Project kick-off: AC servo motor, 1.3 kW

Our customer sells drives and spare motors to machine builders through a web shop. It wants a motor for the feed axes of laser cutters, and expects 40,000 a year. It is a middle-priced product: cost counts, but not at the expense of torque or positioning.

**Rating.** 8.34 N m at 1500 rpm continuously, 23.3 N m peak, 3000 rpm top speed. The existing amplifier supplies three phases at 200 V, 10.7 A continuous and 28 A for up to 3 s. It also expects a serial angle signal of 24 bits a turn, from a 5 V supply. Braking and overload protection are in the amplifier.

**Load.** The axis reflects 80e-4 kg m² to the shaft. For stable tuning that may be at most five times the rotor's inertia. The shaft tip carries 686 N radially and 343 N of thrust either way. Bearings should last 20,000 h at 1500 rpm under both.

**Interfaces.**
- Flange 130 mm square; pilot 110 h7, 6 mm high; four 9 mm holes on a 145 mm circle.
- Shaft 24 h6, 40 mm long, its tip 58 mm in front of the mounting face; key 8 x 7; M5 thread 12 mm deep in the end.
- Existing cables fit an MS3102 18-10P power receptacle and a CM10-R10P encoder receptacle.

**Room.** At most 170 mm behind the mounting face, and inside the flange's square except for the connectors. These may stand up to 130 mm over the axis, as shipped. Mass at most 8 kg.

**Surroundings.** Air up to 40 °C, metal dust and splashes, no forced air. IP67 with the cables connected, except where the shaft comes out.

**Delivery.** Motors travel singly by parcel. Bent contacts, dirt in a connector or a lost key come back as returns, so these must survive the trip.

Processes and suppliers are open.

**Design reasoning**

**What the amplifier leaves me**

The amplifier's current fixes the torque constant. I need 8.34 / 10.7 = 0.78 N m/A at the rating and 23.3 / 28 = 0.83 at the peak, plus something for friction and iron loss. The upper limit comes from the supply: at 3000 rpm the induced voltage has to stay below 200 V. I aim for 0.89 N m/A. That gives 0.89 / 3 x 314 x 1.73 = 161 V between lines with warm magnets, and an estimated 178 V with cold ones.

The load inertia asks for a rotor of at least 16e-4 kg m², so a slim, light rotor is wrong here. I choose magnets on the surface of a solid laminated core, 73.4 mm across. The core gives 11.3e-4 (half of 1.68 kg x 0.0367²), the magnets 4.6e-4 and the two end rings 1.8e-4. That makes 17.7e-4 before the shaft's ends count.

**Short copper, wound in the open**

A distributed winding is smooth, but its end turns cross several teeth. The crossings pile up at each end, copper that heats and makes no torque. One coil on each tooth stands out 11.4 mm. I take twelve teeth and ten poles, which is 125 Hz at 1500 rpm.

A one-piece stator would have to be wound through slot openings of 4.4 mm. I divide the core into twelve separate teeth instead, wind each in the open, then close them on a mandrel and laser weld the seams. Each coil has 54 turns of 0.9 mm wire. Two paths a phase carry 5.35 A each, or 8.4 A/mm². The loss is 3 x 10.7² x 0.23 ohm = 79 W cold and about 110 W hot. I estimate the winding at 116 °C in 40 °C air, inside class F; a heat run has to confirm it.

Moulded PPS insulators cap the teeth, and aramid paper lines the slots. The 24 coil ends finish on pins in the rear insulators, and one four-layer board joins them in star. Hand-joined leads would need no board, but 40,000 motors with 24 ends each make nearly a million ends a year to join by hand, sleeve and tie.

Twelve slots and ten poles cog sixty times a turn, every 6°. Two rows of magnets offset by 3° cancel the main part. The magnets reach 82.4 mm across and their glass-fibre band 83.0, in a bore of 84, so 0.5 mm runs clear all round.

**Holding a steel stator in aluminium**

The heat has to leave through the frame and flange. A die-cast frame would need draft along 62.5 mm; a 6063 extrusion needs none, and its section brings the ribs and four screw ports with it. It is sawn, bored and tapped. The end pieces have bearing seats, bosses and pockets, so they are A380 die castings, turned where they fit.

The frame is shrunk over the stator, 0.09 mm tight. Aluminium outgrows steel by about 11.5e-6 per K, so the squeeze is gone after 0.09 / (120 x 11.5e-6) = 65 K, at 85 °C. I expect the frame to get hotter than that at the rating. Retaining compound helps, but I don't rely on it: three 2 mm dowels join flange and stator at 56.55 mm radius. At the peak each carries 23.3 / 3 / 0.05655 = 137 N, or 44 MPa in shear. But the stack starts 1 mm off the flange. With the load at mid-grip, 3 mm out, each dowel bends at 137 x 3 / 0.785 = 524 MPa, which plain steel isn't shown to bear. Thicker or hardened dowels have to be worked out before release.

**Shaft and bearings**

The front bearing is a 6206 centred 65.5 mm behind the shaft tip, the rear one a 6204 another 94.5 mm back. The 686 N at the tip puts 686 x 65.5 / 94.5 = 475 N on the rear and 1161 N on the front. An outward pull of 343 N adds to the 145 N preload, 488 N in all. The front bearing's equivalent load is then 0.56 x 1161 + 1.75 x 488 = 1500 N. With a rating of 19.5 kN that gives about 24,000 h at 1500 rpm.

The front bearing is fixed both ways: a shoulder in the flange and a screwed steel retainer hold its outer ring, the shaft's collar and a circlip its inner one. The rear bearing must slide as the housing grows. Straight in aluminium its 47 mm seat would open by about 0.04 mm when hot, so it runs in a pressed-in steel sleeve against a wave spring.

The shaft is C45. Taking the moment at the 24 mm step, 686 N x 40 mm, on the 20 mm circle left beside the keyway gives 35 MPa in bending, or 105 with a notch factor of 3, against some 250 that C45 endures. The peak torque adds 15 MPa in shear. The key's flank sees 1940 N on 3 x 25 mm, 26 MPa.

**Reading 24 bits**

A glass disc sits on the shaft's tail, and the encoder board hangs over it. With one reading head, a disc only 0.003 mm off centre gives an error of 0.003 / 16.7 = 1.8e-4 rad, some 480 counts. Two opposite heads cancel that, so the board is to carry two.

The air gap has to hold across the whole motor. The board's underside lies 130.5 mm behind the mounting face, the heads' windows at 129.5 and the disc's track at 128.5, which leaves 1.0 mm. I allow 0.5 mm each way for the heads. Tolerances, heat and end play may use all of it, so a depth gauge checks each disc before its board goes on. A moulded base carries the board and screens the disc from the bearing.

**Leads and sealing**

Three 2.4 mm leads run from the power receptacle down its pedestal to a latching plug on the wiring board. The board also fences them off from the rotor: only 1.4 mm is left between it and the rear bearing's boss, less than a lead's thickness. Earth has its own screw in the rear bracket. The encoder harness is long enough to unplug with the cover held off.

O-rings seal the frame's two joints, nitrile gaskets the cover and receptacles. The frame screws lie outside the O-rings, and the threads in the castings are blind. There is no lip seal at the shaft, only the front bearing's own seals.

**Putting it together**

The rotor is pressed into the flange with a tube bearing on the front bearing's inner ring, and the circlip follows. The flange's 44 mm opening passes both. With the shaft between centres, a guided ram lowers the stator, because the magnets would pull it sideways by hand. Then come the power plug, rear bracket, encoder and cover. The pole angle and a correction table are written before the cover closes. Four M3 screws open it again, but a new encoder board or disc needs that teaching repeated.

For the parcel, two rubber bands hold the key and soft caps cover both connectors.

**Against the brief**

- Rated torque: to be tested. I estimate 9.5 N m in the air gap at 10.7 A.
- Peak torque: to be tested. The estimate is 24 N m at 28 A, which leaves little for losses; if they take over 0.7 N m, the stack must grow. The stator dowels are open too.
- 3000 rpm on 200 V: to be tested under load; cold magnets leave about 22 V, and the winding's inductive drop has yet to be worked out.
- Load inertia: met, 4.5 times the rotor's.
- Shaft loads and bearing life: met by calculation, about 24,000 h; grease life at working temperature is to be tested.
- Flange, shaft end and connectors: met as drawn, with the pilot 109.965 to 110 mm and the shaft end 23.987 to 24.
- Length: met, 153 mm. Body inside the 130 mm square: met, 129 mm over the ribs.
- Height: met, 117 mm with the cap on, 104 without.
- Mass: met, 7.1 kg.
- 24-bit angle: to be tested. The heads' gap range is my assumption until their data are settled, and at the worst tolerances the gap reaches its lower limit. The heads and the 5 V serial circuit aren't in the model yet.
- 40 °C without forced air: to be tested. The encoder board, at an estimated 92 °C, needs 125 °C chips. The JST GH harness plug and socket drawn bear only 85 °C, so a pair rated higher must replace them.
- IP67: to be tested. Liquid that stands at the shaft opening meets only the bearing's seals. Metal dust and splashes there stay open: unless the buyer's machine screens them off, the flange needs a lip seal.
- Parcel transport: to be tested.
- Cost: not costed.

design.py (build123d, millimetres) builds the pieces and their assembly, and ends with product, the parts list, where each made piece names the folder of its shop programs. Its other words: bodies: what moves as one, the first standing still; joins: how the copies of a body hold; joints: a tree, each at 0 in the pose drawn; flexible: thin and springy; cables: drawn only; order: each copy with the way it comes from, and how far; show: about six seconds of the product at work; stands: false if it is held, hung or bolted down; mounted: what a wall, door or bench holds; part_of: the larger machine; in_place: wound, tied or threaded where it sits; yearly: how many are made in a year; spec: the ratings, loads, sizes and flows of such a product; drives: what moves each axis; tools: tool points with their payload; tolerances: datums, sizes and fits that matter, by piece. Part 1 of 2:

FILE: design.py
"""AC servo motor, 1.3 kW, 8.34 N m at 1500 rpm, 130 mm flange, ten poles in twelve slots, optical encoder.

Every piece is drawn with Z along the motor's axis, pointing rearward, and Y toward the connectors.
Most sizes that end in _AT are measured along the axis from the mounting face.
"""
import functools
import math

from build123d import *


# Die castings
DRAFT, CORE_DRAFT, STOCK = 1.5, 2.5, 0.5
LEAD_IN, ROOT_R, EDGE_R = 0.5, 0.4, 0.8

# Mounting face: 130 square, pilot 110 h7, four M8 on a 145 circle
FLANGE, FLANGE_T, OVER_CORNERS, CORNER_R, FLANGE_PARTING = 130, 12, 165, 15, 8.5
PILOT_D, PILOT_FIT, PILOT_BAND, PILOT_H, MOUNT_PCD, MOUNT_HOLE = 110, 0.02, 0.035, 6, 145, 9
NOTCH_W, NOTCH_DEPTH = 12.5, 8.3
EDGE_BREAK = 0.4  # round the mounting face, and at the mouths of the mounting holes and the shaft hole
END_WALL, RIB_T = 3.5, 3
POCKET_R, POCKET_SIDE, POCKET_BRIDGE, MOUNT_BOSS = 58, (-46, 27), 22, 17  # cored pockets in the mounting face

# Frame: each side carries a screw rib and a rib of three fins
FRAME_AT, FRAME_L, TUBE_D, RIB_OUT = 19, 62.5, 127, 64.5
TIE_X, TIE_Y, TIE_D, TIE_HOLE, TIE_L, TIE_THREAD = 59, 36, 6, 6.6, 25, 15
SCREW_RIB_W, FLUTE_W, FLUTE_DEPTH, FLUTE_PITCH = 11.5, 2.6, 1, 5.2
FIN_RIB_Y, FIN_PITCH, FIN_T, FIN_DEPTH = -30.5, 5, 2, 8
FIN_RIB_W = 2 * FIN_PITCH + FIN_T
RIB_CORE_D, RIB_CORES = 6.5, [(57, FIN_RIB_Y), (TIE_X - 8.5, TIE_Y)]
EXTRUDED_BORE, FRONT_SEAT, STATOR_SEAT = 118, 119, 120
SPIGOT_L, SPIGOT_PLAY, ROOM_R = 4, 0.02, 56.5
SEAT_SWELL = 0.06  # the frame's seats widen when it is shrunk over the stator, and the spigots are turned to suit
CORD, O_RING_BORES, GROOVE_W, GROOVE_DEPTH = 1.5, (116, 117), 2, 1.15  # O-rings

# Rear bracket, measured from its joint with the frame
BRACKET_AT = FRAME_AT + FRAME_L
PLATE_T, EAR_H, STRIP = 5, 10.5, (-21, 25)
DRUM_L, DRUM_R = 33, (59.5, 58.2)
DRUM_FINS, TOP_FINS, FIRST_FIN, FIN_STEP = 11, 3, -32.5, 5.8
FIN_TIP_R, FIN_TIP_W, FIN_FLANK = (62.6, 61.5), (2.8, 1.4), 8
NECK_L, NECK_D, NECK_BORE, NECK_SEAT = 45, 83, 75, 40
LUG_OUT, LUG_SIDE, COVER_PCD, COVER_ANGLE = 43, (-26.5, -12), 91, -30
LUG_CORE_D, LUG_CORE_R = 4.4, 40.2
POWER_AT, POWER_PAD, POWER_TOP, POWER_BORE = 99, 35, 81.5, 26
EARTH_R, EARTH_ANGLE, EARTH_SEAT, EARTH_BOSS = 36.2, 140, 21.5, 9

# Encoder cover
GASKET_T, GASKET_SET = 0.5, 0.4
COVER_AT = BRACKET_AT + NECK_L + GASKET_SET
BODY_L, COVER_D, COVER_WALL, COVER_FLANGE, COVER_PARTING, COVER_LIP = 153, 75, 2.5, 4.6, 3, 2
COVER_L, LIP_PLAY = BODY_L - COVER_AT, 0.1
SIGNAL_AT, SIGNAL_X, SIGNAL_PAD, SIGNAL_TOP, SIGNAL_BORE, SIGNAL_FLOOR = 141, -17, 22.5, 41.5, 13, 32
SHIELD_R, SHIELD_ANGLE, SHIELD_SEAT, SHIELD_BOSS = 30, 190, 14.5, 9

# Receptacles: CE05-2A18-10PD (sealed, to MS3102 18-10P) for power, CM10-R10P for the encoder
POWER_HOLES, POWER_FLANGE, POWER_SHELL, POWER_SHELL_H, POWER_PINS, POWER_TAIL = 27, 3, 28.6, 19, 7, 14
SIGNAL_HOLES, SIGNAL_FLANGE, SIGNAL_SHELL, SIGNAL_SHELL_H, SIGNAL_PINS, SIGNAL_TAIL = 16.8, 2, 15, 8, 2.2, 9
POWER_CAP = dict(bore=POWER_SHELL, wall=1.7, height=30, shoulder=8, drip=3.4)
SIGNAL_CAP = dict(bore=SIGNAL_SHELL, wall=1.5, height=12, shoulder=4, drip=3)

# Stator: twelve wound teeth. The stack ends 1.5 before the rear spigot; its height is held to 0.25 by a sheet more or less.
SLOTS, POLES, SHEET_T, STACK_AT, STACK_L = 12, 10, 0.5, 24, 52
LAYERS = round(STACK_L / SHEET_T)
STACK_END = STACK_AT + STACK_L
STATOR_D, STATOR_BORE = STATOR_SEAT + 0.09, 84
TOOTH_W, SHOE_X, SHOE_ANGLE, SHOE_T, YOKE_X, TONGUE_R, TONGUE_AT, SEAM_R = 11, 43.6, 12, 1.1, 52.6, 1, 56.8, 0.6
TOOTH_ANGLES = [360 / SLOTS * (k - 0.5) for k in range(SLOTS)]
PIN_D, PIN_FIT, PIN_DEPTH = 2, 0.01, 5  # dowels in the castings, ISO 2338 m6, pressed into holes reamed under size
STATOR_PIN_R, STATOR_PIN_L, STATOR_PIN_ANGLES, STATOR_PIN_SLOT = 56.55, 10, TOOTH_ANGLES[2::4], (2.8, 2.15)

# Winding: paper lines each slot, wraps the coil and stands 2.5 past the iron, so that wire and iron are 2.7 apart over any surface.
TURNS, WIRE_D, LEAD_D, HARNESS_D = 54, 0.9, 2.4, 0.9
PAPER_T, PAPER_OUT, PHASE_GAP, SEPARATOR_R, SEPARATOR_L = 0.25, 2.5, 0.4, (44.8, 53.8), 66
HEAD_H, HEAD_R, HEAD_WALL, CHEEK_T, CHEEK_H, CHEEK_W, CHEEK_DRAFT = 3.5, 1, 1.1, (1.15, 0.9), (10, 12.5), (22, 27.6), 0.6
CHEEK_R, CHEEK_TAPER = 2, 3  # the mould's halves shut on each other along the cheeks' tapered ends
PEG_X, PEG_D, PEG_HOLE, PEG_L = (44.6, 52.2), 1.5, 1.6, 2
POST_W, POST_FOOT, TERMINAL_X, TERMINAL_Y, TERMINAL_D, TERMINAL_L, TERMINAL_DEPTH, TERMINAL_WAIST = 3.4, 5, 40.5, 4.5, 1.2, 8.5, 3.5, 0.9
COIL_X = (SHOE_X + PAPER_T, YOKE_X - PAPER_T)

# Wiring board: it joins the coils, and shuts the leads' room off from the rotor; its header is a Mega-Fit, 5.7 pitch
WIRING_AT = STACK_END + CHEEK_H[1]
WIRING_D, WIRING_BORE, WIRING_T, TERMINAL_HOLE = 108, 52, 1.6, 1.5
HEADER_R, HEADER_ANGLE, HEADER_SKEW, HEADER_PITCH, HEADER_TAIL, HEADER_HOLE = 43, -30, 18, 5.7, 1.4, 1.8
HEADER_SIZE, HEADER_BACK, HEADER_FEET, HEADER_WALL, POWER_PLUG_AT, POWER_PLUG_L = (18.6, 17.5, 9), 2.5, 1.3, 1, 5, 22

# Rotor: two rows of crowned magnets, 3 degrees apart against cogging
CORE_D, CORE_SEAT, CORE_FIT, STAGGER = 73.4, 32, 0.04, 3
MAGNET_T, MAGNET_EDGE, MAGNET_ANGLE, MAGNET_L = 4.5, 2.2, 32, STACK_L / 2 - 0.2
SPACER_W, SPACER_H, BAND_T = 2.2, 0.8, 0.3
TAB_SLOT, TAB_DEPTH = 5, 2
CORE_BORE_LIMITS = [-0.045, 0.025]  # as punched
BALANCE_D, BALANCE_T, BALANCE_PCD, BALANCE_HOLE, BALANCE_FIT = 80, 3, 62, 5, 0.05
BALANCE_BORE = CORE_SEAT + CORE_FIT - BALANCE_FIT

# Bearings (bore, outside, width): a fixed 6206 and a sliding, preloaded 6204
FRONT_BEARING, FRONT_BALL, FRONT_BEARING_AT = (30, 62, 16), 9.5, -0.5
REAR_BEARING, REAR_BALL, REAR_BEARING_AT = (20, 47, 14), 8, 95
SEAT_FIT, BOSS_WALL, SHOULDER_D, FRONT_HOLE = 0.01, 4, 55, 44  # the hole passes the press tube and the circlip
FRONT_BORE, REAR_BORE = FRONT_BEARING[1] - 0.02, REAR_BEARING[1] + 0.01  # N7 in the flange, H6 in the steel sleeve
SLEEVE_AT, SLEEVE_SEAT, SLEEVE_FIT, SLEEVE_BOSS = 91.5, 51, 0.09, 58  # the loosest sleeve is still tight at 100 C
RETAINER_AT = FRONT_BEARING_AT + FRONT_BEARING[2]
RETAINER_D, RETAINER_T, RETAINER_PCD, RETAINER_SINK, RETAINER_BOSS = 82, 4, 71, 9, 10.5
BOSS_AT = RETAINER_AT - 0.2  # the boss ends short of the bearing, so that the retainer clamps its outer ring
RETAINER_ANGLES, RETAINER_HOLE = (90, 210, 330), 4.5
RETAINER_CORE_D, RETAINER_CORE_END = 5.5, 0.5  # each boss is cored from the front, up to a wall 3 before its tap drill
CLIP_T, CLIP_GROOVE_D, CLIP_GROOVE_W = 1.5, 28.6, 1.6  # DIN 471, 30 x 1.5
WAVE_D, WAVE_BORE, WAVE_T, WAVE_FREE, WAVE_H, SHIM_T = 46, 38, 0.45, 3.8, 2, 0.5  # four waves, 80 N a millimetre
WAVE_AT = REAR_BEARING_AT + REAR_BEARING[2]

# Shaft end: 24 h6 x 40, key 8 x 7 to JIS B 1301, M5 x 12 in the end
SHAFT_OUT, SHAFT_D, SHAFT_FIT, SHAFT_BAND, SHAFT_L, STEP_D = 58, 24, 0.01, 0.013, 40, 28
KEY_W, KEY_H, KEY_L, KEYWAY_DEPTH, KEY_ANGLE = 8, 7, 25, 4, 210
KEY_BAND_W, KEY_BAND_T, KEY_BAND_AT = 4.5, 0.8, (-50, -43)
COLLAR_D, REAR_STEP_D, NECK_SHAFT_D, TAIL_D, TAIL_AT, TAIL_L = 37, 26, 14, 8, 119, 6.5
RELIEF_W, RELIEF_DEPTH, SHAFT_GAP, CENTRE_SINK = 2, 0.3, 0.5, 1.5

# Encoder: a reflective disc on the shaft's tail, read from the board by two opposite heads
HUB_D, HUB_FLANGE_D, HUB_PILOT_L, HUB_FLANGE_T, HUB_LAND_D = 14, 26, 1.5, 2, 17
DISC_D, DISC_BORE, DISC_T, TRACK_R = 42, 14, 1, 16.7
HUB_HOLE, DISC_PLAY, GLUE_GAP, BASE_PLAY = 3.4, 0.4, 0.1, 0.35  # the disc's play is the room to centre it on its track
DOWEL_D, DOWEL_L, DOWEL_R, DOWEL_DEPTH, DOWEL_HOLE = 1.5, 5, 5.5, 3, 1.6
BASE_AT = BRACKET_AT + NECK_SEAT
BASE_T, BASE_H, BASE_WALL_R, BASE_PCD, BASE_ANGLES = 2, 9, 24.5, 63.5, (110, 290)
GATE_FLAT = 0.8  # a flat on the base's rim keeps the gate's stub off the bracket's bore
BOARD_AT = BASE_AT + BASE_H
READ_HEAD_T, READ_GAP, READ_LEEWAY = 1, 1, 0.5  # a head as soldered under the board, its air gap to the disc's track, and what it bears each way
HUB_SEAT = BOARD_AT - READ_HEAD_T - READ_GAP - DISC_T - TAIL_AT
HUB_L = HUB_SEAT + HUB_PILOT_L
BOARD_D, BOARD_BORE, BOARD_T, BOARD_PCD, BOARD_HOLE, BOARD_ANGLES = 60, 10, 1.6, 53, 2.6, (90, 210, 330)
BOARD_PIN_R, BOARD_PIN_L, BOARD_PIN_ANGLES, BOARD_PIN_HOLE, BASE_PIN_HOLE, BOARD_PIN_BOSS = 27.3, 16, (50, 230), 2.05, 2.3, 6
SOCKET_XY, SOCKET_PITCH, SOCKET_H, PLUG_H = (-13, 10), 1.25, 4.05, 5.7

# Tapped holes: thread, pitch, depth of thread, depth of the tap drill
COVER_TAP, BASE_TAP, POWER_TAP, SIGNAL_TAP = (3, 0.5, 7.5, 9), (3, 0.5, 7, 8), (3, 0.5, 7.5, 9), (2.5, 0.45, 5.5, 6.5)
EARTH_TAP, END_TAP, TAIL_TAP = (4, 0.7, 7.3, 8.5), (5, 0.8, 12, 15), (3, 0.5, 9, 11)
RETAINER_TAP = (4, 0.7, 9.2, 10.5)
PIN_HOLE = (PIN_D - PIN_FIT, 0.1 - PIN_FIT, PIN_DEPTH, PIN_DEPTH + 0.6)  # reamed: size, what the reamer takes, its depth, depth of the drill
WASHER_D, WASHER_T = {3: 5.6, 4: 7, 6: 9.9}, {3: 1, 4: 1.2, 6: 1.6}  # DIN 7980
LUG_T = 0.8


def polar(radius, angle):
    return radius * math.cos(math.radians(angle)), radius * math.sin(math.radians(angle))


def lean(height, angle=DRAFT):
    return height * math.tan(math.radians(angle))


def profile(points, plane=Plane.XZ):
    """A face through corners (u, v) or (u, v, radius)."""
    with BuildSketch(plane) as sketch:
        Polygon(*[p[:2] for p in points], align=None)
        for u, v, radius in (p for p in points if len(p) == 3):
            fillet(sketch.vertices().sort_by_distance((u, v, 0))[0], radius)
    return sketch.sketch


def tapped_hole(d, pitch, thread, depth):
    """A blind tapped or reamed hole, down from z = 0."""
    core = (d - pitch) / 2
    with BuildPart() as hole:
        revolve(profile([(0, 0), (d / 2, 0), (d / 2, -thread), (core, -thread), (core, -depth), (0, -depth - core * 0.6)]), Axis.Z)
    return hole.part


def taper(d, z0, z1, angle=CORE_DRAFT):
    """The half section of a drafted boss or core pin, d across at z0 and narrower at z1."""
    return profile([(0, z0), (d / 2, z0), (d / 2 - lean(abs(z1 - z0), angle), z1), (0, z1)])


def pin(d, z0, z1, angle=CORE_DRAFT):
    with BuildPart() as part:
        revolve(taper(d, z0, z1, angle), Axis.Z)
    return part.part


def drafted(sketch, height, edge=0.0, angle=DRAFT):
    """A drafted prism on a sketch, its far edges rounded."""
    with BuildPart() as part:
        extrude(sketch, amount=height)
        base = sketch.faces()[0]
        neutral = Plane(base.center(), z_dir=base.normal_at() * math.copysign(1, height))
        draft([f for f in part.faces() if abs(f.normal_at().dot(neutral.z_dir)) < 0.5], neutral, angle)
        if edge:
            fillet(part.edges().group_by(Axis(neutral.origin, neutral.z_dir))[-1], edge)
    return part.part


def web(inner, outer, floor, top):
    """A radial rib along X that stands on floor and is drafted toward its top."""
    half = RIB_T / 2
    foot = half + lean(abs(top - floor), CORE_DRAFT) / 2
    crest = 2 * half - foot
    with BuildPart() as part:
        extrude(profile([(-foot, floor), (foot, floor), (crest, top, EDGE_R), (-crest, top, EDGE_R)], Plane.YZ.offset(inner)), amount=outer - inner, dir=(1, 0, 0))
    return part.part


def around(radius, angles):
    return [polar(radius, a) for a in angles]


def ribbed_outline(z, grow=0.0, rear=False):
    """The tube with a plain block for each rib, as the flange and the rear bracket continue it."""
    out = RIB_OUT + grow
    with BuildSketch(Plane.XY.offset(z)) as sketch:
        Circle(TUBE_D / 2 + grow)
        with PolarLocations(0, 4):
            with Locations((out / 2, TIE_Y)):
                Rectangle(out, SCREW_RIB_W + 2 * grow)
            with Locations((out / 2, FIN_RIB_Y)):
                Rectangle(out, FIN_RIB_W + 2 * grow)
        if rear:
            with PolarLocations(0, 3, start_angle=180, angular_range=270):
                with Locations((out / 2, sum(STRIP) / 2)):
                    Rectangle(out, STRIP[1] - STRIP[0])
        roots = [v for v in sketch.vertices() if abs(math.hypot(v.X, v.Y) - TUBE_D / 2 - grow) < 0.01 and min(abs(v.X), abs(v.Y)) > 1]
        tips = [v for v in sketch.vertices() if abs(max(abs(v.X), abs(v.Y)) - out) < 0.01]
        fillet(roots + tips if rear else roots, 1)
    return sketch.sketch


def lugged_outline(z, grow=0.0):
    """The joint between the rear bracket's neck and the encoder cover: a circle with four lugs."""
    out, radius = LUG_OUT + grow, NECK_D / 2 + grow
    with BuildSketch(Plane.XY.offset(z)) as sketch:
        Circle(radius)
        with PolarLocations(0, 4):
            with Locations((out / 2, sum(LUG_SIDE) / 2)):
                Rectangle(out, LUG_SIDE[1] - LUG_SIDE[0] + 2 * grow)
        fillet([v for v in sketch.vertices() if math.hypot(v.X, v.Y) > radius + 6], 2.5)
        fillet([v for v in sketch.vertices() if math.hypot(v.X, v.Y) < radius + 4 and min(abs(v.X), abs(v.Y)) > 1], 1.2)
    return sketch.sketch


def spigot(seat, face, way):
    """The turned outline of a spigot with its O-ring groove, from the tip to the joint face; way: where it points."""
    r, bottom = (seat + SEAT_SWELL - SPIGOT_PLAY) / 2, seat / 2 - GROOVE_DEPTH
    tip, land = face + way * SPIGOT_L, face + way * GROOVE_W
    return [(r - LEAD_IN, tip), (r, tip - way * LEAD_IN), (r, land), (bottom, land), (bottom, face)]


TIES = [(TIE_X, TIE_Y), (-TIE_Y, TIE_X), (-TIE_X, -TIE_Y), (TIE_Y, -TIE_X)]
MOUNTS = around(MOUNT_PCD / 2, range(45, 360, 90))
COVER_SCREWS = around(COVER_PCD / 2, range(COVER_ANGLE, COVER_ANGLE + 360, 90))
LUG_CORES = around(LUG_CORE_R, range(COVER_ANGLE, COVER_ANGLE + 360, 90))
RETAINER_SCREWS = around(RETAINER_PCD / 2, RETAINER_ANGLES)
BASE_SCREWS = around(BASE_PCD / 2, BASE_ANGLES)
EARTH_XY, SHIELD_XY = polar(EARTH_R, EARTH_ANGLE), polar(SHIELD_R, SHIELD_ANGLE)
BOARD_SCREWS = around(BOARD_PCD / 2, BOARD_ANGLES)
STATOR_PINS, BOARD_PINS = around(STATOR_PIN_R, STATOR_PIN_ANGLES), around(BOARD_PIN_R, BOARD_PIN_ANGLES)
TERMINAL_FEET = [Vector(TERMINAL_X, side * TERMINAL_Y, CHEEK_H[0] - TERMINAL_DEPTH) for side in (-1, 1)]
TERMINALS = [Rot(0, 0, a) * Pos(foot.X, foot.Y) for a in TOOTH_ANGLES for foot in TERMINAL_FEET]
HEADER = Pos(*polar(HEADER_R, HEADER_ANGLE)) * Rot(0, 0, HEADER_ANGLE + HEADER_SKEW)
HEADER_PINS = [HEADER * Pos(k * HEADER_PITCH, 0) for k in (-1, 0, 1)]
REAR_HOLE = NECK_SHAFT_D + 2 * SHAFT_GAP
REAR_BOSS, REAR_FLOOR = SLEEVE_AT - BRACKET_AT, WAVE_AT + WAVE_H + SHIM_T - BRACKET_AT
POWER_FACE = Plane((0, POWER_TOP, POWER_AT - BRACKET_AT), x_dir=(1, 0, 0), z_dir=(0, 1, 0))
SIGNAL_FACE = Plane((SIGNAL_X, SIGNAL_TOP, SIGNAL_AT - COVER_AT), x_dir=(1, 0, 0), z_dir=(0, 1, 0))
FAR = FLANGE


# ---------------------------------------------------------------- housings

@functools.cache
def cast_front_flange():
    floor, front, rim = END_WALL - PILOT_H, -PILOT_H - STOCK, FRAME_AT + SPIGOT_L + STOCK
    room, boss_top, clip_room = ROOM_R, BOSS_AT + STOCK, FRONT_BEARING_AT - CLIP_GROOVE_W - 1
    bevel = STOCK + EDGE_BREAK  # cast deeper than the facing cut, which leaves the edges broken
    with BuildSketch(Plane.XY.offset(FLANGE_PARTING)) as plate:
        Rectangle(FLANGE, FLANGE)
        Circle(OVER_CORNERS / 2, mode=Mode.INTERSECT)
        fillet(plate.vertices(), CORNER_R)
    with BuildSketch(Plane.XY.offset(-STOCK)) as notch:
        with Locations((TIE_X + NOTCH_W, TIE_Y)):
            SlotCenterToCenter(2 * NOTCH_W, NOTCH_W + lean(NOTCH_DEPTH, CORE_DRAFT))
    mouth = offset(notch.sketch, bevel)
    with BuildSketch(Plane.XY.offset(-STOCK)) as pockets:
        with Locations((FLANGE / 2 - END_WALL, sum(POCKET_SIDE) / 2)):
            Rectangle(FLANGE / 4, POCKET_SIDE[1] - POCKET_SIDE[0], align=(Align.MAX, Align.CENTER))
        Circle(POCKET_R, mode=Mode.SUBTRACT)
        Rectangle(FLANGE, POCKET_BRIDGE, mode=Mode.SUBTRACT)
        with Locations(MOUNTS):
            Circle(MOUNT_BOSS / 2, mode=Mode.SUBTRACT)
        fillet(pockets.vertices(), 1.2)
    with BuildPart() as part:
        add(drafted(plate.sketch, -FLANGE_PARTING - STOCK))
        chamfer(part.edges().group_by(Axis.Z)[0], bevel)
        add(drafted(plate.sketch, FLANGE_T - FLANGE_PARTING, EDGE_R))
        add(drafted(ribbed_outline(FLANGE_PARTING, FLANGE / 2 - RIB_OUT), FRAME_AT + STOCK - FLANGE_PARTING))
        revolve(taper(PILOT_D + 3 * STOCK, -STOCK, front), Axis.Z)
        revolve(taper(FRONT_SEAT + 3 * STOCK, FRAME_AT + STOCK, rim), Axis.Z)
        # the room for the coil ends, round the bearing boss
        boss, bore, inner = FRONT_BEARING[1] / 2 + BOSS_WALL, FRONT_BEARING[1] / 2 - STOCK, PILOT_D / 2 - END_WALL
        revolve(profile([(0, rim), (0, front), (FRONT_HOLE / 2 - 0.7, front), (FRONT_HOLE / 2 - 0.4, clip_room), (SHOULDER_D / 2 - 0.2, clip_room, EDGE_R),
                         (SHOULDER_D / 2, FRONT_BEARING_AT + STOCK), (bore - 0.6, FRONT_BEARING_AT + STOCK, EDGE_R), (bore, boss_top), (boss - 0.4, boss_top),
                         (boss + 0.4, floor, 1.5), (inner - 0.3, floor, 1.5), (inner, END_WALL, 1.5), (room - 0.9, END_WALL + 1, 1.5), (room, rim)]), Axis.Z, mode=Mode.SUBTRACT)
        with PolarLocations(0, 6, start_angle=RETAINER_ANGLES[0]):
            add(web(boss - 1, room + 1, floor - 1, 10))
        # bosses for the retainer's blind threads and for the stator's dowels
        with Locations(around(RETAINER_PCD / 2 + 0.5, RETAINER_ANGLES)):
            add(pin(RETAINER_BOSS, floor - 1, boss_top))
            add(pin(RETAINER_CORE_D, front, RETAINER_CORE_END), mode=Mode.SUBTRACT)
        with Locations(RETAINER_SCREWS):
            add(pin(RETAINER_TAP[0] - 0.9, boss_top, boss_top - 8, 2), mode=Mode.SUBTRACT)
        with Locations(around(ROOM_R + 0.7, STATOR_PIN_ANGLES)):
            add(pin(7, END_WALL - 1, rim))
        with PolarLocations(0, 4):
            add(drafted(notch.sketch, NOTCH_DEPTH + STOCK, angle=CORE_DRAFT), mode=Mode.SUBTRACT)
            add(drafted(mouth, 2 * bevel, angle=45), mode=Mode.SUBTRACT)
            # pockets that keep the plate's wall even
            for pocket in pockets.sketch.faces():
                add(drafted(pocket, NOTCH_DEPTH + STOCK, 0.5, CORE_DRAFT), mode=Mode.SUBTRACT)
            with Locations(RIB_CORES):
                add(pin(RIB_CORE_D, -STOCK, FRAME_AT - END_WALL - 1), mode=Mode.SUBTRACT)
            with Locations((TIE_X + 0.5, TIE_Y + NOTCH_W / 2 + 4.7)):
                add(pin(3.5, -STOCK, NOTCH_DEPTH - 2), mode=Mode.SUBTRACT)
        with Locations(MOUNTS):
            add(pin(MOUNT_HOLE - 0.6, -STOCK, FLANGE_T), mode=Mode.SUBTRACT)
            add(pin(MOUNT_HOLE + 2 * bevel, -STOCK, 2 * bevel, 45), mode=Mode.SUBTRACT)
        with Locations(TIES):
            add(pin(TIE_HOLE - 0.6, FRAME_AT + STOCK, NOTCH_DEPTH), mode=Mode.SUBTRACT)
    return part.part


def make_front_flange():
    pilot, bore, hole, rim = (PILOT_D - PILOT_FIT) / 2, FRONT_BORE / 2, FRONT_HOLE / 2, FRAME_AT + SPIGOT_L
    with BuildPart() as part:
        add(cast_front_flange())
        revolve(profile([(0, -FAR), (0, -PILOT_H), (pilot - LEAD_IN, -PILOT_H), (pilot, LEAD_IN - PILOT_H), (pilot, 0, ROOT_R), (FAR, 0), (FAR, -FAR)]), Axis.Z, mode=Mode.SUBTRACT)
        revolve(profile([(0, FAR), (0, rim), *spigot(FRONT_SEAT, FRAME_AT, 1), (FAR, FRAME_AT), (FAR, FAR)]), Axis.Z, mode=Mode.SUBTRACT)
        revolve(profile([(0, rim), (0, -PILOT_H), (hole + EDGE_BREAK, -PILOT_H), (hole, EDGE_BREAK - PILOT_H), (hole, FRONT_BEARING_AT), (bore, FRONT_BEARING_AT, ROOT_R),
                         (bore, BOSS_AT - LEAD_IN), (bore + LEAD_IN, BOSS_AT), (RETAINER_D / 2 + 3, BOSS_AT), (RETAINER_D / 2 + 3, rim)]), Axis.Z, mode=Mode.SUBTRACT)
        with Locations((0, 0, FLANGE_T)), Locations(MOUNTS):
            CounterSinkHole(MOUNT_HOLE / 2, MOUNT_HOLE / 2 + EDGE_BREAK, counter_sink_angle=90)
        with Locations(TIES):
            Cylinder(TIE_HOLE / 2, FAR, mode=Mode.SUBTRACT)
        for z, places, size in ((BOSS_AT, RETAINER_SCREWS, RETAINER_TAP), (rim, STATOR_PINS, PIN_HOLE)):
            with Locations((0, 0, z)), Locations(places):
                add(tapped_hole(*size), mode=Mode.SUBTRACT)
    return part.part


def frame_section():
    """The extruded section, with the four screw ports at the tap's core size."""
    with BuildSketch() as sketch:
        Circle(TUBE_D / 2)
        with PolarLocations(0, 4):
            with Locations((RIB_OUT / 2, TIE_Y)):
                Rectangle(RIB_OUT, SCREW_RIB_W)
            with Locations((RIB_OUT / 2, FIN_RIB_Y)):
                Rectangle(RIB_OUT, FIN_RIB_W)
        fillet([v for v in sketch.vertices() if abs(math.hypot(v.X, v.Y) - TUBE_D / 2) < 0.01 and min(abs(v.X), abs(v.Y)) > 1], 1.5)
        with PolarLocations(0, 4):
            with Locations((RIB_OUT, FIN_RIB_Y)), GridLocations(0, FIN_PITCH, 1, 2):
                SlotOverall(2 * FIN_DEPTH - 1, FIN_PITCH - FIN_T, mode=Mode.SUBTRACT)
            with Locations((RIB_OUT, TIE_Y)), GridLocations(0, FLUTE_PITCH, 1, 2):
                RectangleRounded(2 * FLUTE_DEPTH + 0.4, FLUTE_W, 0.6, mode=Mode.SUBTRACT)
        fillet([v for v in sketch.vertices() if abs(max(abs(v.X), abs(v.Y)) - RIB_OUT) < 0.01], 0.5)
        Circle(EXTRUDED_BORE / 2, mode=Mode.SUBTRACT)
        with Locations(TIES):
            Circle((TIE_D - 1) / 2, mode=Mode.SUBTRACT)
    return sketch.sketch


def make_frame():
    front, seat, step = FRONT_SEAT / 2, STATOR_SEAT / 2, STACK_AT - FRAME_AT
    with BuildPart() as part:
        extrude(frame_section(), amount=FRAME_L)
        revolve(profile([(0, 0), (front + LEAD_IN, 0), (front, LEAD_IN), (front, step), (seat, step), (seat, FRAME_L - LEAD_IN), (seat + LEAD_IN, FRAME_L), (0, FRAME_L)]), Axis.Z, mode=Mode.SUBTRACT)
        with Locations((0, 0, 0), (0, 0, FRAME_L)), Locations(TIES):
            Cylinder(TIE_D / 2, 2 * TIE_THREAD, mode=Mode.SUBTRACT)
    return part.part


def drum_fin():
    """One cooling fin along Z, standing out toward X, lower and thinner toward the rear."""
    with BuildPart() as part:
        for z, root, tip, width in zip((PLATE_T - 1, DRUM_L), DRUM_R, FIN_TIP_R, FIN_TIP_W):
            foot = width / 2 + lean(tip - root, FIN_FLANK)
            flank = [(root - 2, foot + 1), (root - 0.4, foot + 1), (root + 0.05, foot, 0.7), (tip, width / 2, 0.6)]
            add(profile([(u, -v, *r) for u, v, *r in flank] + flank[::-1], Plane.XY.offset(z)))
        loft(ruled=True)
    return part.part


def bracket_room():
    """Half section of the rear bracket's motor side: the room for coil ends and leads, and the cored bearing bore."""
    rim, room, top = -SPIGOT_L - STOCK, ROOM_R, REAR_BOSS - STOCK
    boss, bore, floor = SLEEVE_BOSS / 2, SLEEVE_SEAT / 2 - STOCK, DRUM_L - END_WALL
    return [(0, rim), (room, rim), (room - 1.2, floor, 1.5), (boss + 0.4, floor, 1.5), (boss - 0.4, top), (bore, top), (bore - 0.6, REAR_FLOOR - STOCK, EDGE_R),
            (REAR_HOLE / 2 - 0.4, REAR_FLOOR - STOCK), (REAR_HOLE / 2 - 0.7, DRUM_L), (0, DRUM_L)]


def power_way():
    """The cored way for the leads, down the power pedestal."""
    with BuildSketch(POWER_FACE.offset(STOCK)) as mouth:
        RectangleRounded(POWER_BORE, POWER_BORE, 9)
    return drafted(mouth.sketch, DRUM_R[1] - 6 - POWER_TOP - STOCK, angle=CORE_DRAFT)


@functools.cache
def cast_rear_bracket():
    top, floor, neck = NECK_L + STOCK, DRUM_L - END_WALL, NECK_BORE / 2 - STOCK
    fins = [FIRST_FIN + FIN_STEP * k + side for side in (0, 90, 180, 270) for k in range(TOP_FINS if side == 90 else DRUM_FINS)]
    with BuildSketch(Plane.XY.offset(-STOCK)) as ear:
        with Locations((RIB_OUT - 9, TIE_Y)):
            RectangleRounded(18, SCREW_RIB_W, 1)
    half, foot = POWER_PAD / 2 + 0.3, DRUM_R[1] - 5
    with BuildPart() as pedestal:
        extrude(profile([(-half, -STOCK), (half, -STOCK), (half - lean(POWER_PAD, 1), POWER_PAD, 1.5), (lean(POWER_PAD, 1) - half, POWER_PAD, 1.5)], Plane.XZ.offset(-foot)), amount=POWER_TOP + STOCK - foot, dir=(0, 1, 0))
        extrude(profile([(foot, DRUM_L - 1), (DRUM_R[1] + 0.5, DRUM_L - 1), (DRUM_R[1] + 4, POWER_PAD), (foot, POWER_PAD)], Plane.YZ), amount=POWER_PAD, both=True, mode=Mode.SUBTRACT)
    with BuildPart() as part:
        add(drafted(ribbed_outline(-STOCK, rear=True), PLATE_T + STOCK, 0.6))
        revolve(profile([(0, 0), (DRUM_R[0], 0), (DRUM_R[1], DRUM_L, 1), (0, DRUM_L)]), Axis.Z)
        revolve(taper(STATOR_SEAT + 3 * STOCK, -STOCK, -SPIGOT_L - STOCK), Axis.Z)
        with PolarLocations(0, 4):
            add(drafted(ear.sketch, EAR_H + STOCK, 0.5))
        with Locations([Rot(0, 0, a) for a in fins]):
            add(drum_fin())
        add(pedestal.part)
        add(drafted(lugged_outline(DRUM_L - 1, lean(NECK_L - DRUM_L + 1)), top - DRUM_L + 1))
        # the motor side and the encoder side of the partition
        revolve(profile(bracket_room()), Axis.Z, mode=Mode.SUBTRACT)
        revolve(profile([(0, top), (neck, top), (neck - 0.3, NECK_SEAT + STOCK), (neck - 1.1, NECK_SEAT + STOCK), (neck - 1.4, DRUM_L, 1.5), (0, DRUM_L)]), Axis.Z, mode=Mode.SUBTRACT)
        with PolarLocations(0, 4, start_angle=COVER_ANGLE + 60):
            add(web(SLEEVE_BOSS / 2 - 1, DRUM_R[1] - 2, floor + 1, 20))
        with Locations(EARTH_XY):
            add(pin(EARTH_BOSS, floor + 1, EARTH_SEAT))
        with Locations(around(BASE_PCD / 2 + 1.3, BASE_ANGLES)):
            add(pin(9.5, DRUM_L - 1, NECK_SEAT + STOCK))
        with Locations(BOARD_PINS):
            add(pin(BOARD_PIN_BOSS, DRUM_L - 1, NECK_SEAT + STOCK))
        with Locations(LUG_CORES):
            add(pin(LUG_CORE_D, floor - 1, NECK_SEAT - 1.5), mode=Mode.SUBTRACT)
        add(power_way(), mode=Mode.SUBTRACT)
        with Locations(TIES):
            add(pin(TIE_HOLE - 0.6, EAR_H, -STOCK), mode=Mode.SUBTRACT)
    return part.part


def make_rear_bracket():
    bore, neck = SLEEVE_SEAT / 2, NECK_BORE / 2
    with BuildPart() as part:
        add(cast_rear_bracket())
        revolve(profile([(0, -FAR), (0, -SPIGOT_L), *spigot(STATOR_SEAT, 0, -1), (FAR, 0), (FAR, -FAR)]), Axis.Z, mode=Mode.SUBTRACT)
        revolve(profile([(0, 0), (SLEEVE_BOSS / 2 + 1, 0), (SLEEVE_BOSS / 2 + 1, REAR_BOSS), (bore + LEAD_IN, REAR_BOSS), (bore, REAR_BOSS + LEAD_IN), (bore, REAR_FLOOR, ROOT_R),
                         (REAR_HOLE / 2, REAR_FLOOR), (REAR_HOLE / 2, NECK_SEAT), (neck, NECK_SEAT, ROOT_R), (neck, NECK_L - LEAD_IN), (neck + LEAD_IN, NECK_L), (FAR, NECK_L), (FAR, FAR), (0, FAR)]), Axis.Z, mode=Mode.SUBTRACT)
        with Locations(TIES):
            Cylinder(TIE_HOLE / 2, 2 * EAR_H, mode=Mode.SUBTRACT)
        with Locations((0, 0, NECK_L)), Locations(COVER_SCREWS):
            add(tapped_hole(*COVER_TAP), mode=Mode.SUBTRACT)
        with Locations((0, 0, NECK_SEAT)), Locations(BASE_SCREWS):
            add(tapped_hole(*BASE_TAP), mode=Mode.SUBTRACT)
        with Locations((0, 0, NECK_SEAT)), Locations(BOARD_PINS):
            add(tapped_hole(*PIN_HOLE), mode=Mode.SUBTRACT)
        with Locations(Location((*EARTH_XY, EARTH_SEAT), (180, 0, 0))):
            add(tapped_hole(*EARTH_TAP), mode=Mode.SUBTRACT)
        with Locations(POWER_FACE):
            Box(2 * POWER_PAD, 2 * POWER_PAD, 2, align=(Align.CENTER, Align.CENTER, Align.MIN), mode=Mode.SUBTRACT)
            with GridLocations(POWER_HOLES, POWER_HOLES, 2, 2):
                add(tapped_hole(*POWER_TAP), mode=Mode.SUBTRACT)
    return part.part


def cover_room():
    """The inside of the encoder cover, flattened under the pedestal for the receptacle's screws."""
    inside, floor, lip = COVER_D / 2 - COVER_WALL, COVER_L - COVER_WALL, -COVER_LIP - STOCK
    with BuildPart() as part:
        revolve(profile([(0, lip), (inside + 0.2, lip), (inside - 0.8, floor, 1.5), (0, floor)]), Axis.Z)
        extrude(profile([(SIGNAL_FLOOR, 2, EDGE_R), (SIGNAL_FLOOR - 0.8, COVER_L), (COVER_D, COVER_L), (COVER_D, 2)], Plane.YZ), amount=COVER_D, both=True, mode=Mode.SUBTRACT)
    return part.part


def signal_way():
    """The cored way for the harness, down the encoder pedestal."""
    return SIGNAL_FACE.location * pin(SIGNAL_BORE + 0.6, STOCK, -18)


@functools.cache
def cast_encoder_cover():
    half, rear, foot = SIGNAL_PAD / 2 + 0.2, SIGNAL_AT + SIGNAL_PAD / 2 - COVER_AT, 20
    left, right, slope = SIGNAL_X - half, SIGNAL_X + half, lean(SIGNAL_PAD, 1.2)
    with BuildPart() as part:
        add(drafted(lugged_outline(COVER_PARTING), -COVER_PARTING - STOCK))
        add(drafted(lugged_outline(COVER_PARTING), COVER_FLANGE - COVER_PARTING, 0.6))
        revolve(profile([(0, COVER_PARTING), (COVER_D / 2, COVER_PARTING), (COVER_D / 2 - lean(COVER_L - COVER_PARTING, 2), COVER_L, 1.5), (0, COVER_L)]), Axis.Z)
        revolve(taper(NECK_BORE + 3 * STOCK, -STOCK, -COVER_LIP - STOCK), Axis.Z)
        extrude(profile([(left, COVER_PARTING), (right, COVER_PARTING), (right - slope, rear, 1.2), (left + slope, rear, 1.2)], Plane.XZ.offset(-foot)), amount=SIGNAL_TOP + STOCK - foot, dir=(0, 1, 0))
        add(cover_room(), mode=Mode.SUBTRACT)
        # the boss for the shield's lug
        with Locations(polar(SHIELD_R + 1.2, SHIELD_ANGLE)):
            add(pin(SHIELD_BOSS, COVER_L - COVER_WALL + 0.5, SHIELD_SEAT))
        add(signal_way(), mode=Mode.SUBTRACT)
        with Locations(COVER_SCREWS):
            add(pin(3.8, -STOCK, COVER_FLANGE), mode=Mode.SUBTRACT)
    return part.part


def make_encoder_cover():
    lip = (NECK_BORE - LIP_PLAY) / 2
    with BuildPart() as part:
        add(cast_encoder_cover())
        revolve(profile([(0, -FAR), (0, -COVER_LIP), (lip - LEAD_IN, -COVER_LIP), (lip, LEAD_IN - COVER_LIP), (lip, 0, ROOT_R), (FAR, 0), (FAR, -FAR)]), Axis.Z, mode=Mode.SUBTRACT)
        with Locations(SIGNAL_FACE):
            Box(SIGNAL_PAD + 2, SIGNAL_PAD + 2, 2, align=(Align.CENTER, Align.CENTER, Align.MIN), mode=Mode.SUBTRACT)
            with GridLocations(SIGNAL_HOLES, SIGNAL_HOLES, 2, 2):
                add(tapped_hole(*SIGNAL_TAP), mode=Mode.SUBTRACT)
        with Locations(Location((*SHIELD_XY, SHIELD_SEAT), (180, 0, 0))):
            add(tapped_hole(*BASE_TAP), mode=Mode.SUBTRACT)
    return part.part


def make_bearing_retainer():
    """Screwed on from inside, before the rotor goes in; its countersinks centre it."""
    with BuildPart() as part:
        add(ring(SHOULDER_D, RETAINER_D, RETAINER_T))
        with Locations((0, 0, RETAINER_T)), Locations(RETAINER_SCREWS):
            CounterSinkHole(RETAINER_HOLE / 2, RETAINER_SINK / 2, counter_sink_angle=90)
    return part.part


def make_bearing_sleeve():
    """A steel seat for the sliding bearing, so that its play stays the same when hot; z = 0 is its mouth."""
    bore, outside, length = REAR_BORE / 2, (SLEEVE_SEAT + SLEEVE_FIT) / 2, REAR_FLOOR - REAR_BOSS
    with BuildPart() as part:
        revolve(profile([(bore + LEAD_IN, 0), (outside, 0), (outside, length - LEAD_IN), (outside - LEAD_IN, length), (bore, length), (bore, LEAD_IN)]), Axis.Z)
    return part.part


# ---------------------------------------------------------------- stator

def make_stator_lamination():
    """One tooth with its share of the yoke. A tongue keys into the next tooth's groove, and the notch over it sinks the seam's weld.
    The round holes take the insulators' pegs; the slot takes a stacking pin, and in three teeth a dowel of the flange."""
    edge, outer, bore, half = 180 / SLOTS, STATOR_D / 2, STATOR_BORE / 2, TOOTH_W / 2
    with BuildPart() as part:
        with BuildSketch():
            with BuildLine():
                ThreePointArc(polar(outer, -edge), (outer, 0), polar(outer, edge))
                ThreePointArc(polar(bore, -SHOE_ANGLE), (bore, 0), polar(bore, SHOE_ANGLE))
                for side in (-1, 1):
                    Polyline([(x, side * y) for x, y in (polar(outer, edge), (YOKE_X, lean(YOKE_X, edge)), (YOKE_X, half), (SHOE_X, half), polar(bore + SHOE_T, SHOE_ANGLE), polar(bore, SHOE_ANGLE))])
            make_face()
            with Locations(polar(TONGUE_AT, edge)):
                Circle(TONGUE_R - 0.02)
            with Locations(polar(TONGUE_AT, -edge)):
                Circle(TONGUE_R, mode=Mode.SUBTRACT)
            with Locations(around(outer, (-edge, edge))):
                Circle(SEAM_R, mode=Mode.SUBTRACT)
            with Locations([(x, 0) for x in PEG_X]):
                Circle(PEG_HOLE / 2, mode=Mode.SUBTRACT)
            with Locations((STATOR_PIN_R, 0)):
                SlotOverall(*STATOR_PIN_SLOT, mode=Mode.SUBTRACT)
        extrude(amount=SHEET_T)
    return part.part


def cheek_planes():
    """The faces of the inner and the outer cheek toward the coil; each leans away from it, and its normal points into the cheek."""
    return [Plane((x, 0, 0), x_dir=(0, way, 0), z_dir=(way, 0, -lean(1, CHEEK_DRAFT))) for x, way in ((SHOE_X, -1), (YOKE_X, 1))]


def cheek(k, start, end):
    """The outline of the inner (0) or outer (1) cheek, drawn out from start to end behind its face toward the coil."""
    plane, half, high = cheek_planes()[k], CHEEK_W[k] / 2, CHEEK_H[k]
    way, top = Vector(plane.z_dir.X, 0, 0).normalized(), half - lean(high + 0.1, CHEEK_TAPER)
    face = Plane(plane.origin + way * start, plane.x_dir, plane.z_dir)
    with BuildPart() as part:
        extrude(profile([(-half, -0.1), (half, -0.1), (top, high, CHEEK_R), (-top, high, CHEEK_R)], face), amount=end - start, dir=way)
    return part.part


def make_front_insulator():
    """Caps one end of a tooth: a hollow head that the wire turns over, two cheeks and two pegs; z = 0 is the end of the stack."""
    half = TOOTH_W / 2
    with BuildSketch() as hollow:
        with Locations(((SHOE_X + YOKE_X) / 2, 0)):
            Rectangle(YOKE_X - SHOE_X, TOOTH_W - 2 * HEAD_WALL)
            Rectangle(YOKE_X - SHOE_X, PEG_D + 0.1, mode=Mode.SUBTRACT)
        fillet(hollow.vertices(), 0.6)
    with BuildPart() as part:
        extrude(profile([(-half, 0), (half, 0), (half, HEAD_H, HEAD_R), (-half, HEAD_H, HEAD_R)], Plane.YZ.offset(SHOE_X - 0.5)), amount=YOKE_X - SHOE_X + 1, dir=(1, 0, 0))
        for k, thick in enumerate(CHEEK_T):
            add(cheek(k, 0, thick))
        split(bisect_by=Plane.XY, keep=Keep.TOP)
        for pocket in hollow.sketch.faces():
            add(drafted(pocket, HEAD_H - HEAD_WALL, 0.4), mode=Mode.SUBTRACT)
        with Locations([(x, 0) for x in PEG_X]):
            add(pin(PEG_D, 0, -PEG_L, 1))
    return part.part


def make_terminal_pin():
    """The plastic locks into its waist."""
    r, waist, middle = TERMINAL_D / 2, TERMINAL_WAIST / 2, TERMINAL_DEPTH / 2
    with BuildPart() as part:
        revolve(profile([(0, 0), (r, 0), (r, middle - 0.7), (waist, middle - 0.4), (waist, middle + 0.4), (r, middle + 0.7), (r, TERMINAL_L - 0.3), (waist, TERMINAL_L), (0, TERMINAL_L)]), Axis.Z)
    return part.part


def make_rear_insulator():
    """The front insulator with two posts, moulded round the coil's terminal pins; they hang behind the rotor."""
    inner, outer = TERMINAL_X - POST_W / 2, SHOE_X - CHEEK_T[0] + 0.3
    top = cheek_planes()[0].from_local_coords((0, CHEEK_H[0])).Z
    with BuildSketch(Plane.XY.offset(top)) as post:
        with Locations(((inner + outer) / 2, 0)):
            RectangleRounded(outer - inner, POST_W, 0.5)
    with BuildPart() as part:
        add(make_front_insulator())
        with GridLocations(0, 2 * TERMINAL_Y, 1, 2):
            add(drafted(post.sketch, POST_FOOT - top, angle=CHEEK_DRAFT))
        with Locations(TERMINAL_FEET):
            add(make_terminal_pin(), mode=Mode.SUBTRACT)
    return part.part


def make_slot_liner():
    """Lines shoe, tooth and yoke for one side of a coil; its flap is folded over the coil after winding. z = 0 is the middle of the stack."""
    half, (inner, outer), lip = TOOTH_W / 2, COIL_X, CHEEK_W[0] / 2
    flank = lambda x, out=0: (x, lean(x, 180 / SLOTS) - PHASE_GAP + out)
    outside = [(SHOE_X, lip), (SHOE_X, half), (YOKE_X, half), flank(YOKE_X, PAPER_T), flank(SHOE_X, PAPER_T)]
    inside = [flank(SHOE_X), flank(outer), (outer, half + PAPER_T), (inner, half + PAPER_T), (inner, lip)]
    with BuildPart() as part:
        extrude(profile(outside + inside, Plane.XY), amount=STACK_L / 2 + PAPER_OUT, both=True)
    return part.part


def make_phase_separator():
    """Stands in the middle of a slot, between the coils of two phases."""
    with BuildPart() as part:
        with Locations((sum(SEPARATOR_R) / 2, 0, 0)):
            Box(SEPARATOR_R[1] - SEPARATOR_R[0], PAPER_T, SEPARATOR_L)
    return part.part

def make_coil():
    """Nine layers, deeper toward the yoke, which fill 60% of their room with copper; z = 0 is the middle of the stack."""
    core_w, core_l = TOOTH_W + 2 * PAPER_T, STACK_L + 2 * HEAD_H
    build = lean(COIL_X[1], 180 / SLOTS) - PHASE_GAP - core_w / 2
    with BuildSketch(Plane.YZ.offset(COIL_X[1])) as outside:
        RectangleRounded(core_w + 2 * build, core_l + 2 * build, build + HEAD_R)
    with BuildPart() as part:
        add(drafted(outside.sketch, COIL_X[0] - COIL_X[1], 0.5, 180 / SLOTS))
        with BuildSketch(Plane.YZ):
            RectangleRounded(core_w, core_l, HEAD_R)
        extrude(amount=STATOR_D, mode=Mode.SUBTRACT)
    return part.part


def make_wiring_board():
    with BuildPart() as part:
        add(ring(WIRING_BORE, WIRING_D, WIRING_T))
        for places, d in ((TERMINALS, TERMINAL_HOLE), (HEADER_PINS, HEADER_HOLE)):
            with Locations(places):
                Hole(d / 2)
    return part.part


def power_plug_shape(grow):
    """The plug's body with its key rib, along Y in the header's coordinates."""
    wide, high = HEADER_SIZE[0] - 2 * HEADER_WALL + grow, HEADER_SIZE[2] - 2 * HEADER_WALL
    with BuildPart() as part:
        with Locations((0, POWER_PLUG_AT, HEADER_FEET + HEADER_WALL)):
            Box(wide, POWER_PLUG_L, high, align=(Align.CENTER, Align.MIN, Align.MIN))
            Box(3, POWER_PLUG_L, high + HEADER_WALL, align=(Align.CENTER, Align.MIN, Align.MIN))
    return part.part


def make_power_header():
    """Three ways, side entry; z = 0 is the board's top, and its feet keep it off the terminal pins."""
    wide, deep, high = HEADER_SIZE
    with BuildPart() as part:
        with Locations((0, -HEADER_BACK)):
            Box(wide, deep, HEADER_FEET + high, align=(Align.CENTER, Align.MIN, Align.MIN))
            Box(wide - 2 * HEADER_WALL, deep, HEADER_FEET, align=(Align.CENTER, Align.MIN, Align.MIN), mode=Mode.SUBTRACT)
        add(power_plug_shape(0), mode=Mode.SUBTRACT)
        with GridLocations(HEADER_PITCH, 0, 3, 1):
            Cylinder(HEADER_TAIL / 2, 2 * (WIRING_T + 0.6))
    return part.part


def make_power_plug():
    return power_plug_shape(0.04)


# ---------------------------------------------------------------- rotor

# The shaft's lands, front to rear: diameter, from, to
SHAFT_LANDS = [(SHAFT_D - SHAFT_FIT, -SHAFT_OUT, SHAFT_L - SHAFT_OUT), (STEP_D, SHAFT_L - SHAFT_OUT, 1 - PILOT_H), (FRONT_BEARING[0] + SEAT_FIT, 1 - PILOT_H, RETAINER_AT),
               (COLLAR_D, RETAINER_AT, STACK_AT - BALANCE_T), (CORE_SEAT + CORE_FIT, STACK_AT - BALANCE_T, STACK_END + BALANCE_T + 1),
               (REAR_STEP_D, STACK_END + BALANCE_T + 1, REAR_BEARING_AT), (REAR_BEARING[0] + SEAT_FIT, REAR_BEARING_AT, WAVE_AT + LEAD_IN),
               (NECK_SHAFT_D, WAVE_AT + LEAD_IN, TAIL_AT), (TAIL_D - 0.01, TAIL_AT, TAIL_AT + TAIL_L)]
# Its grooves: diameter, from, width; the circlip's, and a relief at each bearing's shoulder
SHAFT_GROOVES = [(CLIP_GROOVE_D, FRONT_BEARING_AT - CLIP_GROOVE_W, CLIP_GROOVE_W), (FRONT_BEARING[0] - 2 * RELIEF_DEPTH, RETAINER_AT - RELIEF_W, RELIEF_W),
                 (REAR_BEARING[0] - 2 * RELIEF_DEPTH, REAR_BEARING_AT, RELIEF_W)]


def make_shaft():
    """z = 0 is the motor's mounting face; both keyways face +X."""
    outline = []
    for d, start, end in SHAFT_LANDS:
        r = d / 2
        outline += [(r - LEAD_IN, start), (r, start + LEAD_IN)] if d <= COLLAR_D and start <= RETAINER_AT else [(r, start)]
        outline += [(r, end - LEAD_IN), (r - LEAD_IN, end)] if start >= RETAINER_AT else [(r, end)]
    with BuildPart() as part:
        revolve(profile([(0, -SHAFT_OUT), *outline, (0, TAIL_AT + TAIL_L)]), Axis.Z)
        for d, start, width in SHAFT_GROOVES:
            revolve(profile([(d / 2, start), (COLLAR_D, start), (COLLAR_D, start + width), (d / 2, start + width)]), Axis.Z, mode=Mode.SUBTRACT)
        for floor, width, start, end in ((SHAFT_D / 2 - KEYWAY_DEPTH, KEY_W, -SHAFT_OUT - KEY_W, KEY_L - SHAFT_OUT), (CORE_SEAT / 2 - TAB_DEPTH, TAB_SLOT, STACK_AT, STACK_END + 3 * BALANCE_T)):
            with BuildSketch(Plane.YZ.offset(floor)):
                with Locations((0, (start + end) / 2)):
                    SlotCenterToCenter(end - start, width, rotation=90)
            extrude(amount=2 * KEYWAY_DEPTH, mode=Mode.SUBTRACT)
        with Locations(Location((0, 0, -SHAFT_OUT), (180, 0, 0))):
            add(tapped_hole(*END_TAP), mode=Mode.SUBTRACT)
            add(pin(END_TAP[0] + CENTRE_SINK, 0, -2, 30), mode=Mode.SUBTRACT)
        with Locations((0, 0, TAIL_AT + TAIL_L)):
            add(tapped_hole(*TAIL_TAP), mode=Mode.SUBTRACT)
            add(pin(TAIL_TAP[0] + CENTRE_SINK, 0, -2, 30), mode=Mode.SUBTRACT)
        with Locations((DOWEL_R, 0, TAIL_AT)):
            Hole(DOWEL_D / 2, DOWEL_DEPTH)
    return part.part


def make_rotor_lamination():
    """The poles lie half the stagger off the tab, so that the rear stack, turned over, gives the whole stagger."""
    with BuildPart() as part:
        with BuildSketch():
            Circle(CORE_D / 2)
            with PolarLocations(CORE_D / 2, POLES, start_angle=STAGGER / 2 + 180 / POLES):
                Rectangle(2 * SPACER_H, SPACER_W)
            Circle(CORE_SEAT / 2, mode=Mode.SUBTRACT)
            with Locations((CORE_SEAT / 2, 0)):
                Rectangle(2 * (TAB_DEPTH - 0.2), TAB_SLOT - 0.06)
        extrude(amount=SHEET_T)
    return part.part


def make_magnet():
    seat, half = CORE_D / 2, MAGNET_ANGLE / 2
    with BuildPart() as part:
        with BuildSketch():
            with BuildLine():
                ThreePointArc(polar(seat, -half), (seat, 0), polar(seat, half))
                ThreePointArc(polar(seat + MAGNET_EDGE, -half), (seat + MAGNET_T, 0), polar(seat + MAGNET_EDGE, half))
                for side in (-half, half):
                    Line(polar(seat, side), polar(seat + MAGNET_EDGE, side))
            make_face()
        extrude(amount=MAGNET_L / 2, both=True)
    return part.part


def ring(bore, outside, length):
    with BuildPart() as part:
        with BuildSketch():
            Circle(outside / 2)
            Circle(bore / 2, mode=Mode.SUBTRACT)
        extrude(amount=length)
    return part.part


def make_magnet_band():
    return ring(CORE_D + 2 * MAGNET_T, CORE_D + 2 * (MAGNET_T + BAND_T), STACK_L)


def make_balance_ring():
    """Closes the stack; its holes take the balancing putty."""
    with BuildPart() as part:
        add(ring(BALANCE_BORE, BALANCE_D, BALANCE_T))
        chamfer(part.edges().filter_by(GeomType.CIRCLE).group_by(SortBy.RADIUS)[0].sort_by(Axis.Z)[-1], LEAD_IN)
        with PolarLocations(BALANCE_PCD / 2, POLES):
            Hole(BALANCE_HOLE / 2)
    return part.part


# ---------------------------------------------------------------- encoder

def make_encoder_hub():
    """The disc lies on the land, which holds its track at the heads' read gap, and is bonded in the gap round it; ferritic steel grows nearly as the glass does."""
    bore, body, flange, seat = TAIL_D / 2, HUB_D / 2, HUB_FLANGE_D / 2, (DISC_BORE - DISC_PLAY) / 2
    with BuildPart() as part:
        revolve(profile([(bore + 0.3, 0), (body, 0), (body, HUB_SEAT - HUB_FLANGE_T, 0.2), (flange, HUB_SEAT - HUB_FLANGE_T), (flange, HUB_SEAT - GLUE_GAP),
                         (HUB_LAND_D / 2 + 0.3, HUB_SEAT - GLUE_GAP), (HUB_LAND_D / 2, HUB_SEAT), (seat, HUB_SEAT), (seat, HUB_L - 0.3), (seat - 0.3, HUB_L),
                         (HUB_HOLE / 2, HUB_L), (HUB_HOLE / 2, TAIL_L + 0.5), (bore, TAIL_L + 0.5), (bore, 0.3)]), Axis.Z)
        with Locations((DOWEL_R, 0)):
            Cylinder(DOWEL_HOLE / 2, 2 * (DOWEL_L - DOWEL_DEPTH + 0.15), mode=Mode.SUBTRACT)
    return part.part


def make_code_disc():
    return ring(DISC_BORE, DISC_D, DISC_T)


def make_encoder_base():
    """Shuts the disc off from the bearing, and carries the board at its reading gap."""
    rim, slope = (NECK_BORE - BASE_PLAY) / 2, lean(BASE_H, 1)
    with BuildPart() as part:
        revolve(profile([(HUB_D / 2 + 1, 0), (rim - LEAD_IN, 0), (rim, LEAD_IN), (rim, BASE_T), (BASE_WALL_R + 0.8 + slope, BASE_T, 0.5), (BASE_WALL_R + 0.8, BASE_H - 0.2),
                         (BASE_WALL_R - 0.8, BASE_H - 0.2), (BASE_WALL_R - 0.8 - slope, BASE_T, 0.5), (HUB_D / 2 + 1, BASE_T)]), Axis.Z)
        split(bisect_by=Plane.YZ.offset(rim - GATE_FLAT), keep=Keep.BOTTOM)
        with Locations(BOARD_SCREWS):
            add(pin(5.4, 1, BASE_H, 1))
            add(pin(1.85, BASE_H, BASE_T + 0.5, 0.5), mode=Mode.SUBTRACT)
        with Locations(BASE_SCREWS):
            Cylinder(3.4 / 2, 2 * BASE_T, mode=Mode.SUBTRACT)
        with Locations(BOARD_PINS):
            Cylinder(BASE_PIN_HOLE / 2, 2 * BASE_T, mode=Mode.SUBTRACT)
    return part.part


def make_encoder_board():
    with BuildPart() as part:
        add(ring(BOARD_BORE, BOARD_D, BOARD_T))
        with Locations(BOARD_SCREWS):
            Hole(BOARD_HOLE / 2)
        with Locations(BOARD_PINS):
            Hole(BOARD_PIN_HOLE / 2)
    return part.part


def make_harness_socket():
    """JST GH, four ways, top entry; the slot on one side keys the plug."""
    with BuildPart() as part:
        Box(8.25, 4.25, SOCKET_H, align=(Align.CENTER, Align.CENTER, Align.MIN))
        with Locations((0, 0, 1)):
            Box(6.4, 2.8, SOCKET_H, align=(Align.CENTER, Align.CENTER, Align.MIN), mode=Mode.SUBTRACT)
            Box(2.1, 3, SOCKET_H, align=(Align.CENTER, Align.MIN, Align.MIN), mode=Mode.SUBTRACT)
    return part.part


def make_harness_plug():
    with BuildPart() as part:
        Box(6.44, 2.8, PLUG_H, align=(Align.CENTER, Align.CENTER, Align.MIN))
        Box(2, 2.4, PLUG_H, align=(Align.CENTER, Align.MIN, Align.MIN))
    return part.part


# ---------------------------------------------------------------- receptacles, caps and gaskets

def receptacle(pad, holes, hole_d, flange, shell, height, barrel, tail, contacts, contact_d):
    """z = 0 is the underside of the flange; the solder cups end tail below it."""
    with BuildPart() as part:
        with BuildSketch():
            RectangleRounded(pad, pad, (pad - holes) / 2 - 0.5)
            with GridLocations(holes, holes, 2, 2):
                Circle(hole_d / 2, mode=Mode.SUBTRACT)
        extrude(amount=flange)
        top, bore = flange + height, shell * 0.42
        revolve(profile([(0, -tail / 2), (barrel / 2, -tail / 2), (barrel / 2, 0), (shell / 2, 0), (shell / 2, top - LEAD_IN), (shell / 2 - LEAD_IN, top), (bore, top), (bore, flange + 1), (0, flange + 1)]), Axis.Z)
        with Locations((-bore, 0, flange)):
            Box(shell / 10, shell / 16, height - 1, align=(Align.CENTER, Align.CENTER, Align.MIN))
        with Locations(contacts), Locations((0, 0, -tail)):
            Cylinder(contact_d / 2, tail + flange + height * 0.75, align=(Align.CENTER, Align.CENTER, Align.MIN))
            Cylinder(contact_d * 0.75, tail, align=(Align.CENTER, Align.CENTER, Align.MIN))
    return part.part


# Power contacts A, B, C (U, V, W) and D (earth), clockwise from the key on the pins' face, as insert 18-10 has them; encoder contacts 1 to 10
POWER_CONTACTS = [(x * POWER_PINS / 2, y * POWER_PINS / 2) for x, y in ((-1, 1), (1, 1), (1, -1), (-1, -1))]
SIGNAL_CONTACTS = [(row * SIGNAL_PINS, (k - (count - 1) / 2) * SIGNAL_PINS) for row, count in ((1, 3), (0, 4), (-1, 3)) for k in range(count)]


def make_power_receptacle():
    return receptacle(POWER_PAD, POWER_HOLES, 3.2, POWER_FLANGE, POWER_SHELL, POWER_SHELL_H, POWER_BORE - 1.5, POWER_TAIL, POWER_CONTACTS, 2.4)


def make_signal_receptacle():
    return receptacle(SIGNAL_PAD, SIGNAL_HOLES, 2.7, SIGNAL_FLANGE, SIGNAL_SHELL, SIGNAL_SHELL_H, SIGNAL_BORE - 0.5, SIGNAL_TAIL, SIGNAL_CONTACTS, 0.8)


def cap_room(bore, wall, height, shoulder, drip):
    """Half section of a cap's inside, which narrows to grip the shell."""
    r, top = (bore - 0.1) / 2, height - wall
    return [(0, 0), (r, 0), (r - lean(top, 0.6), top - bore / 9, shoulder - wall), (0, top)]
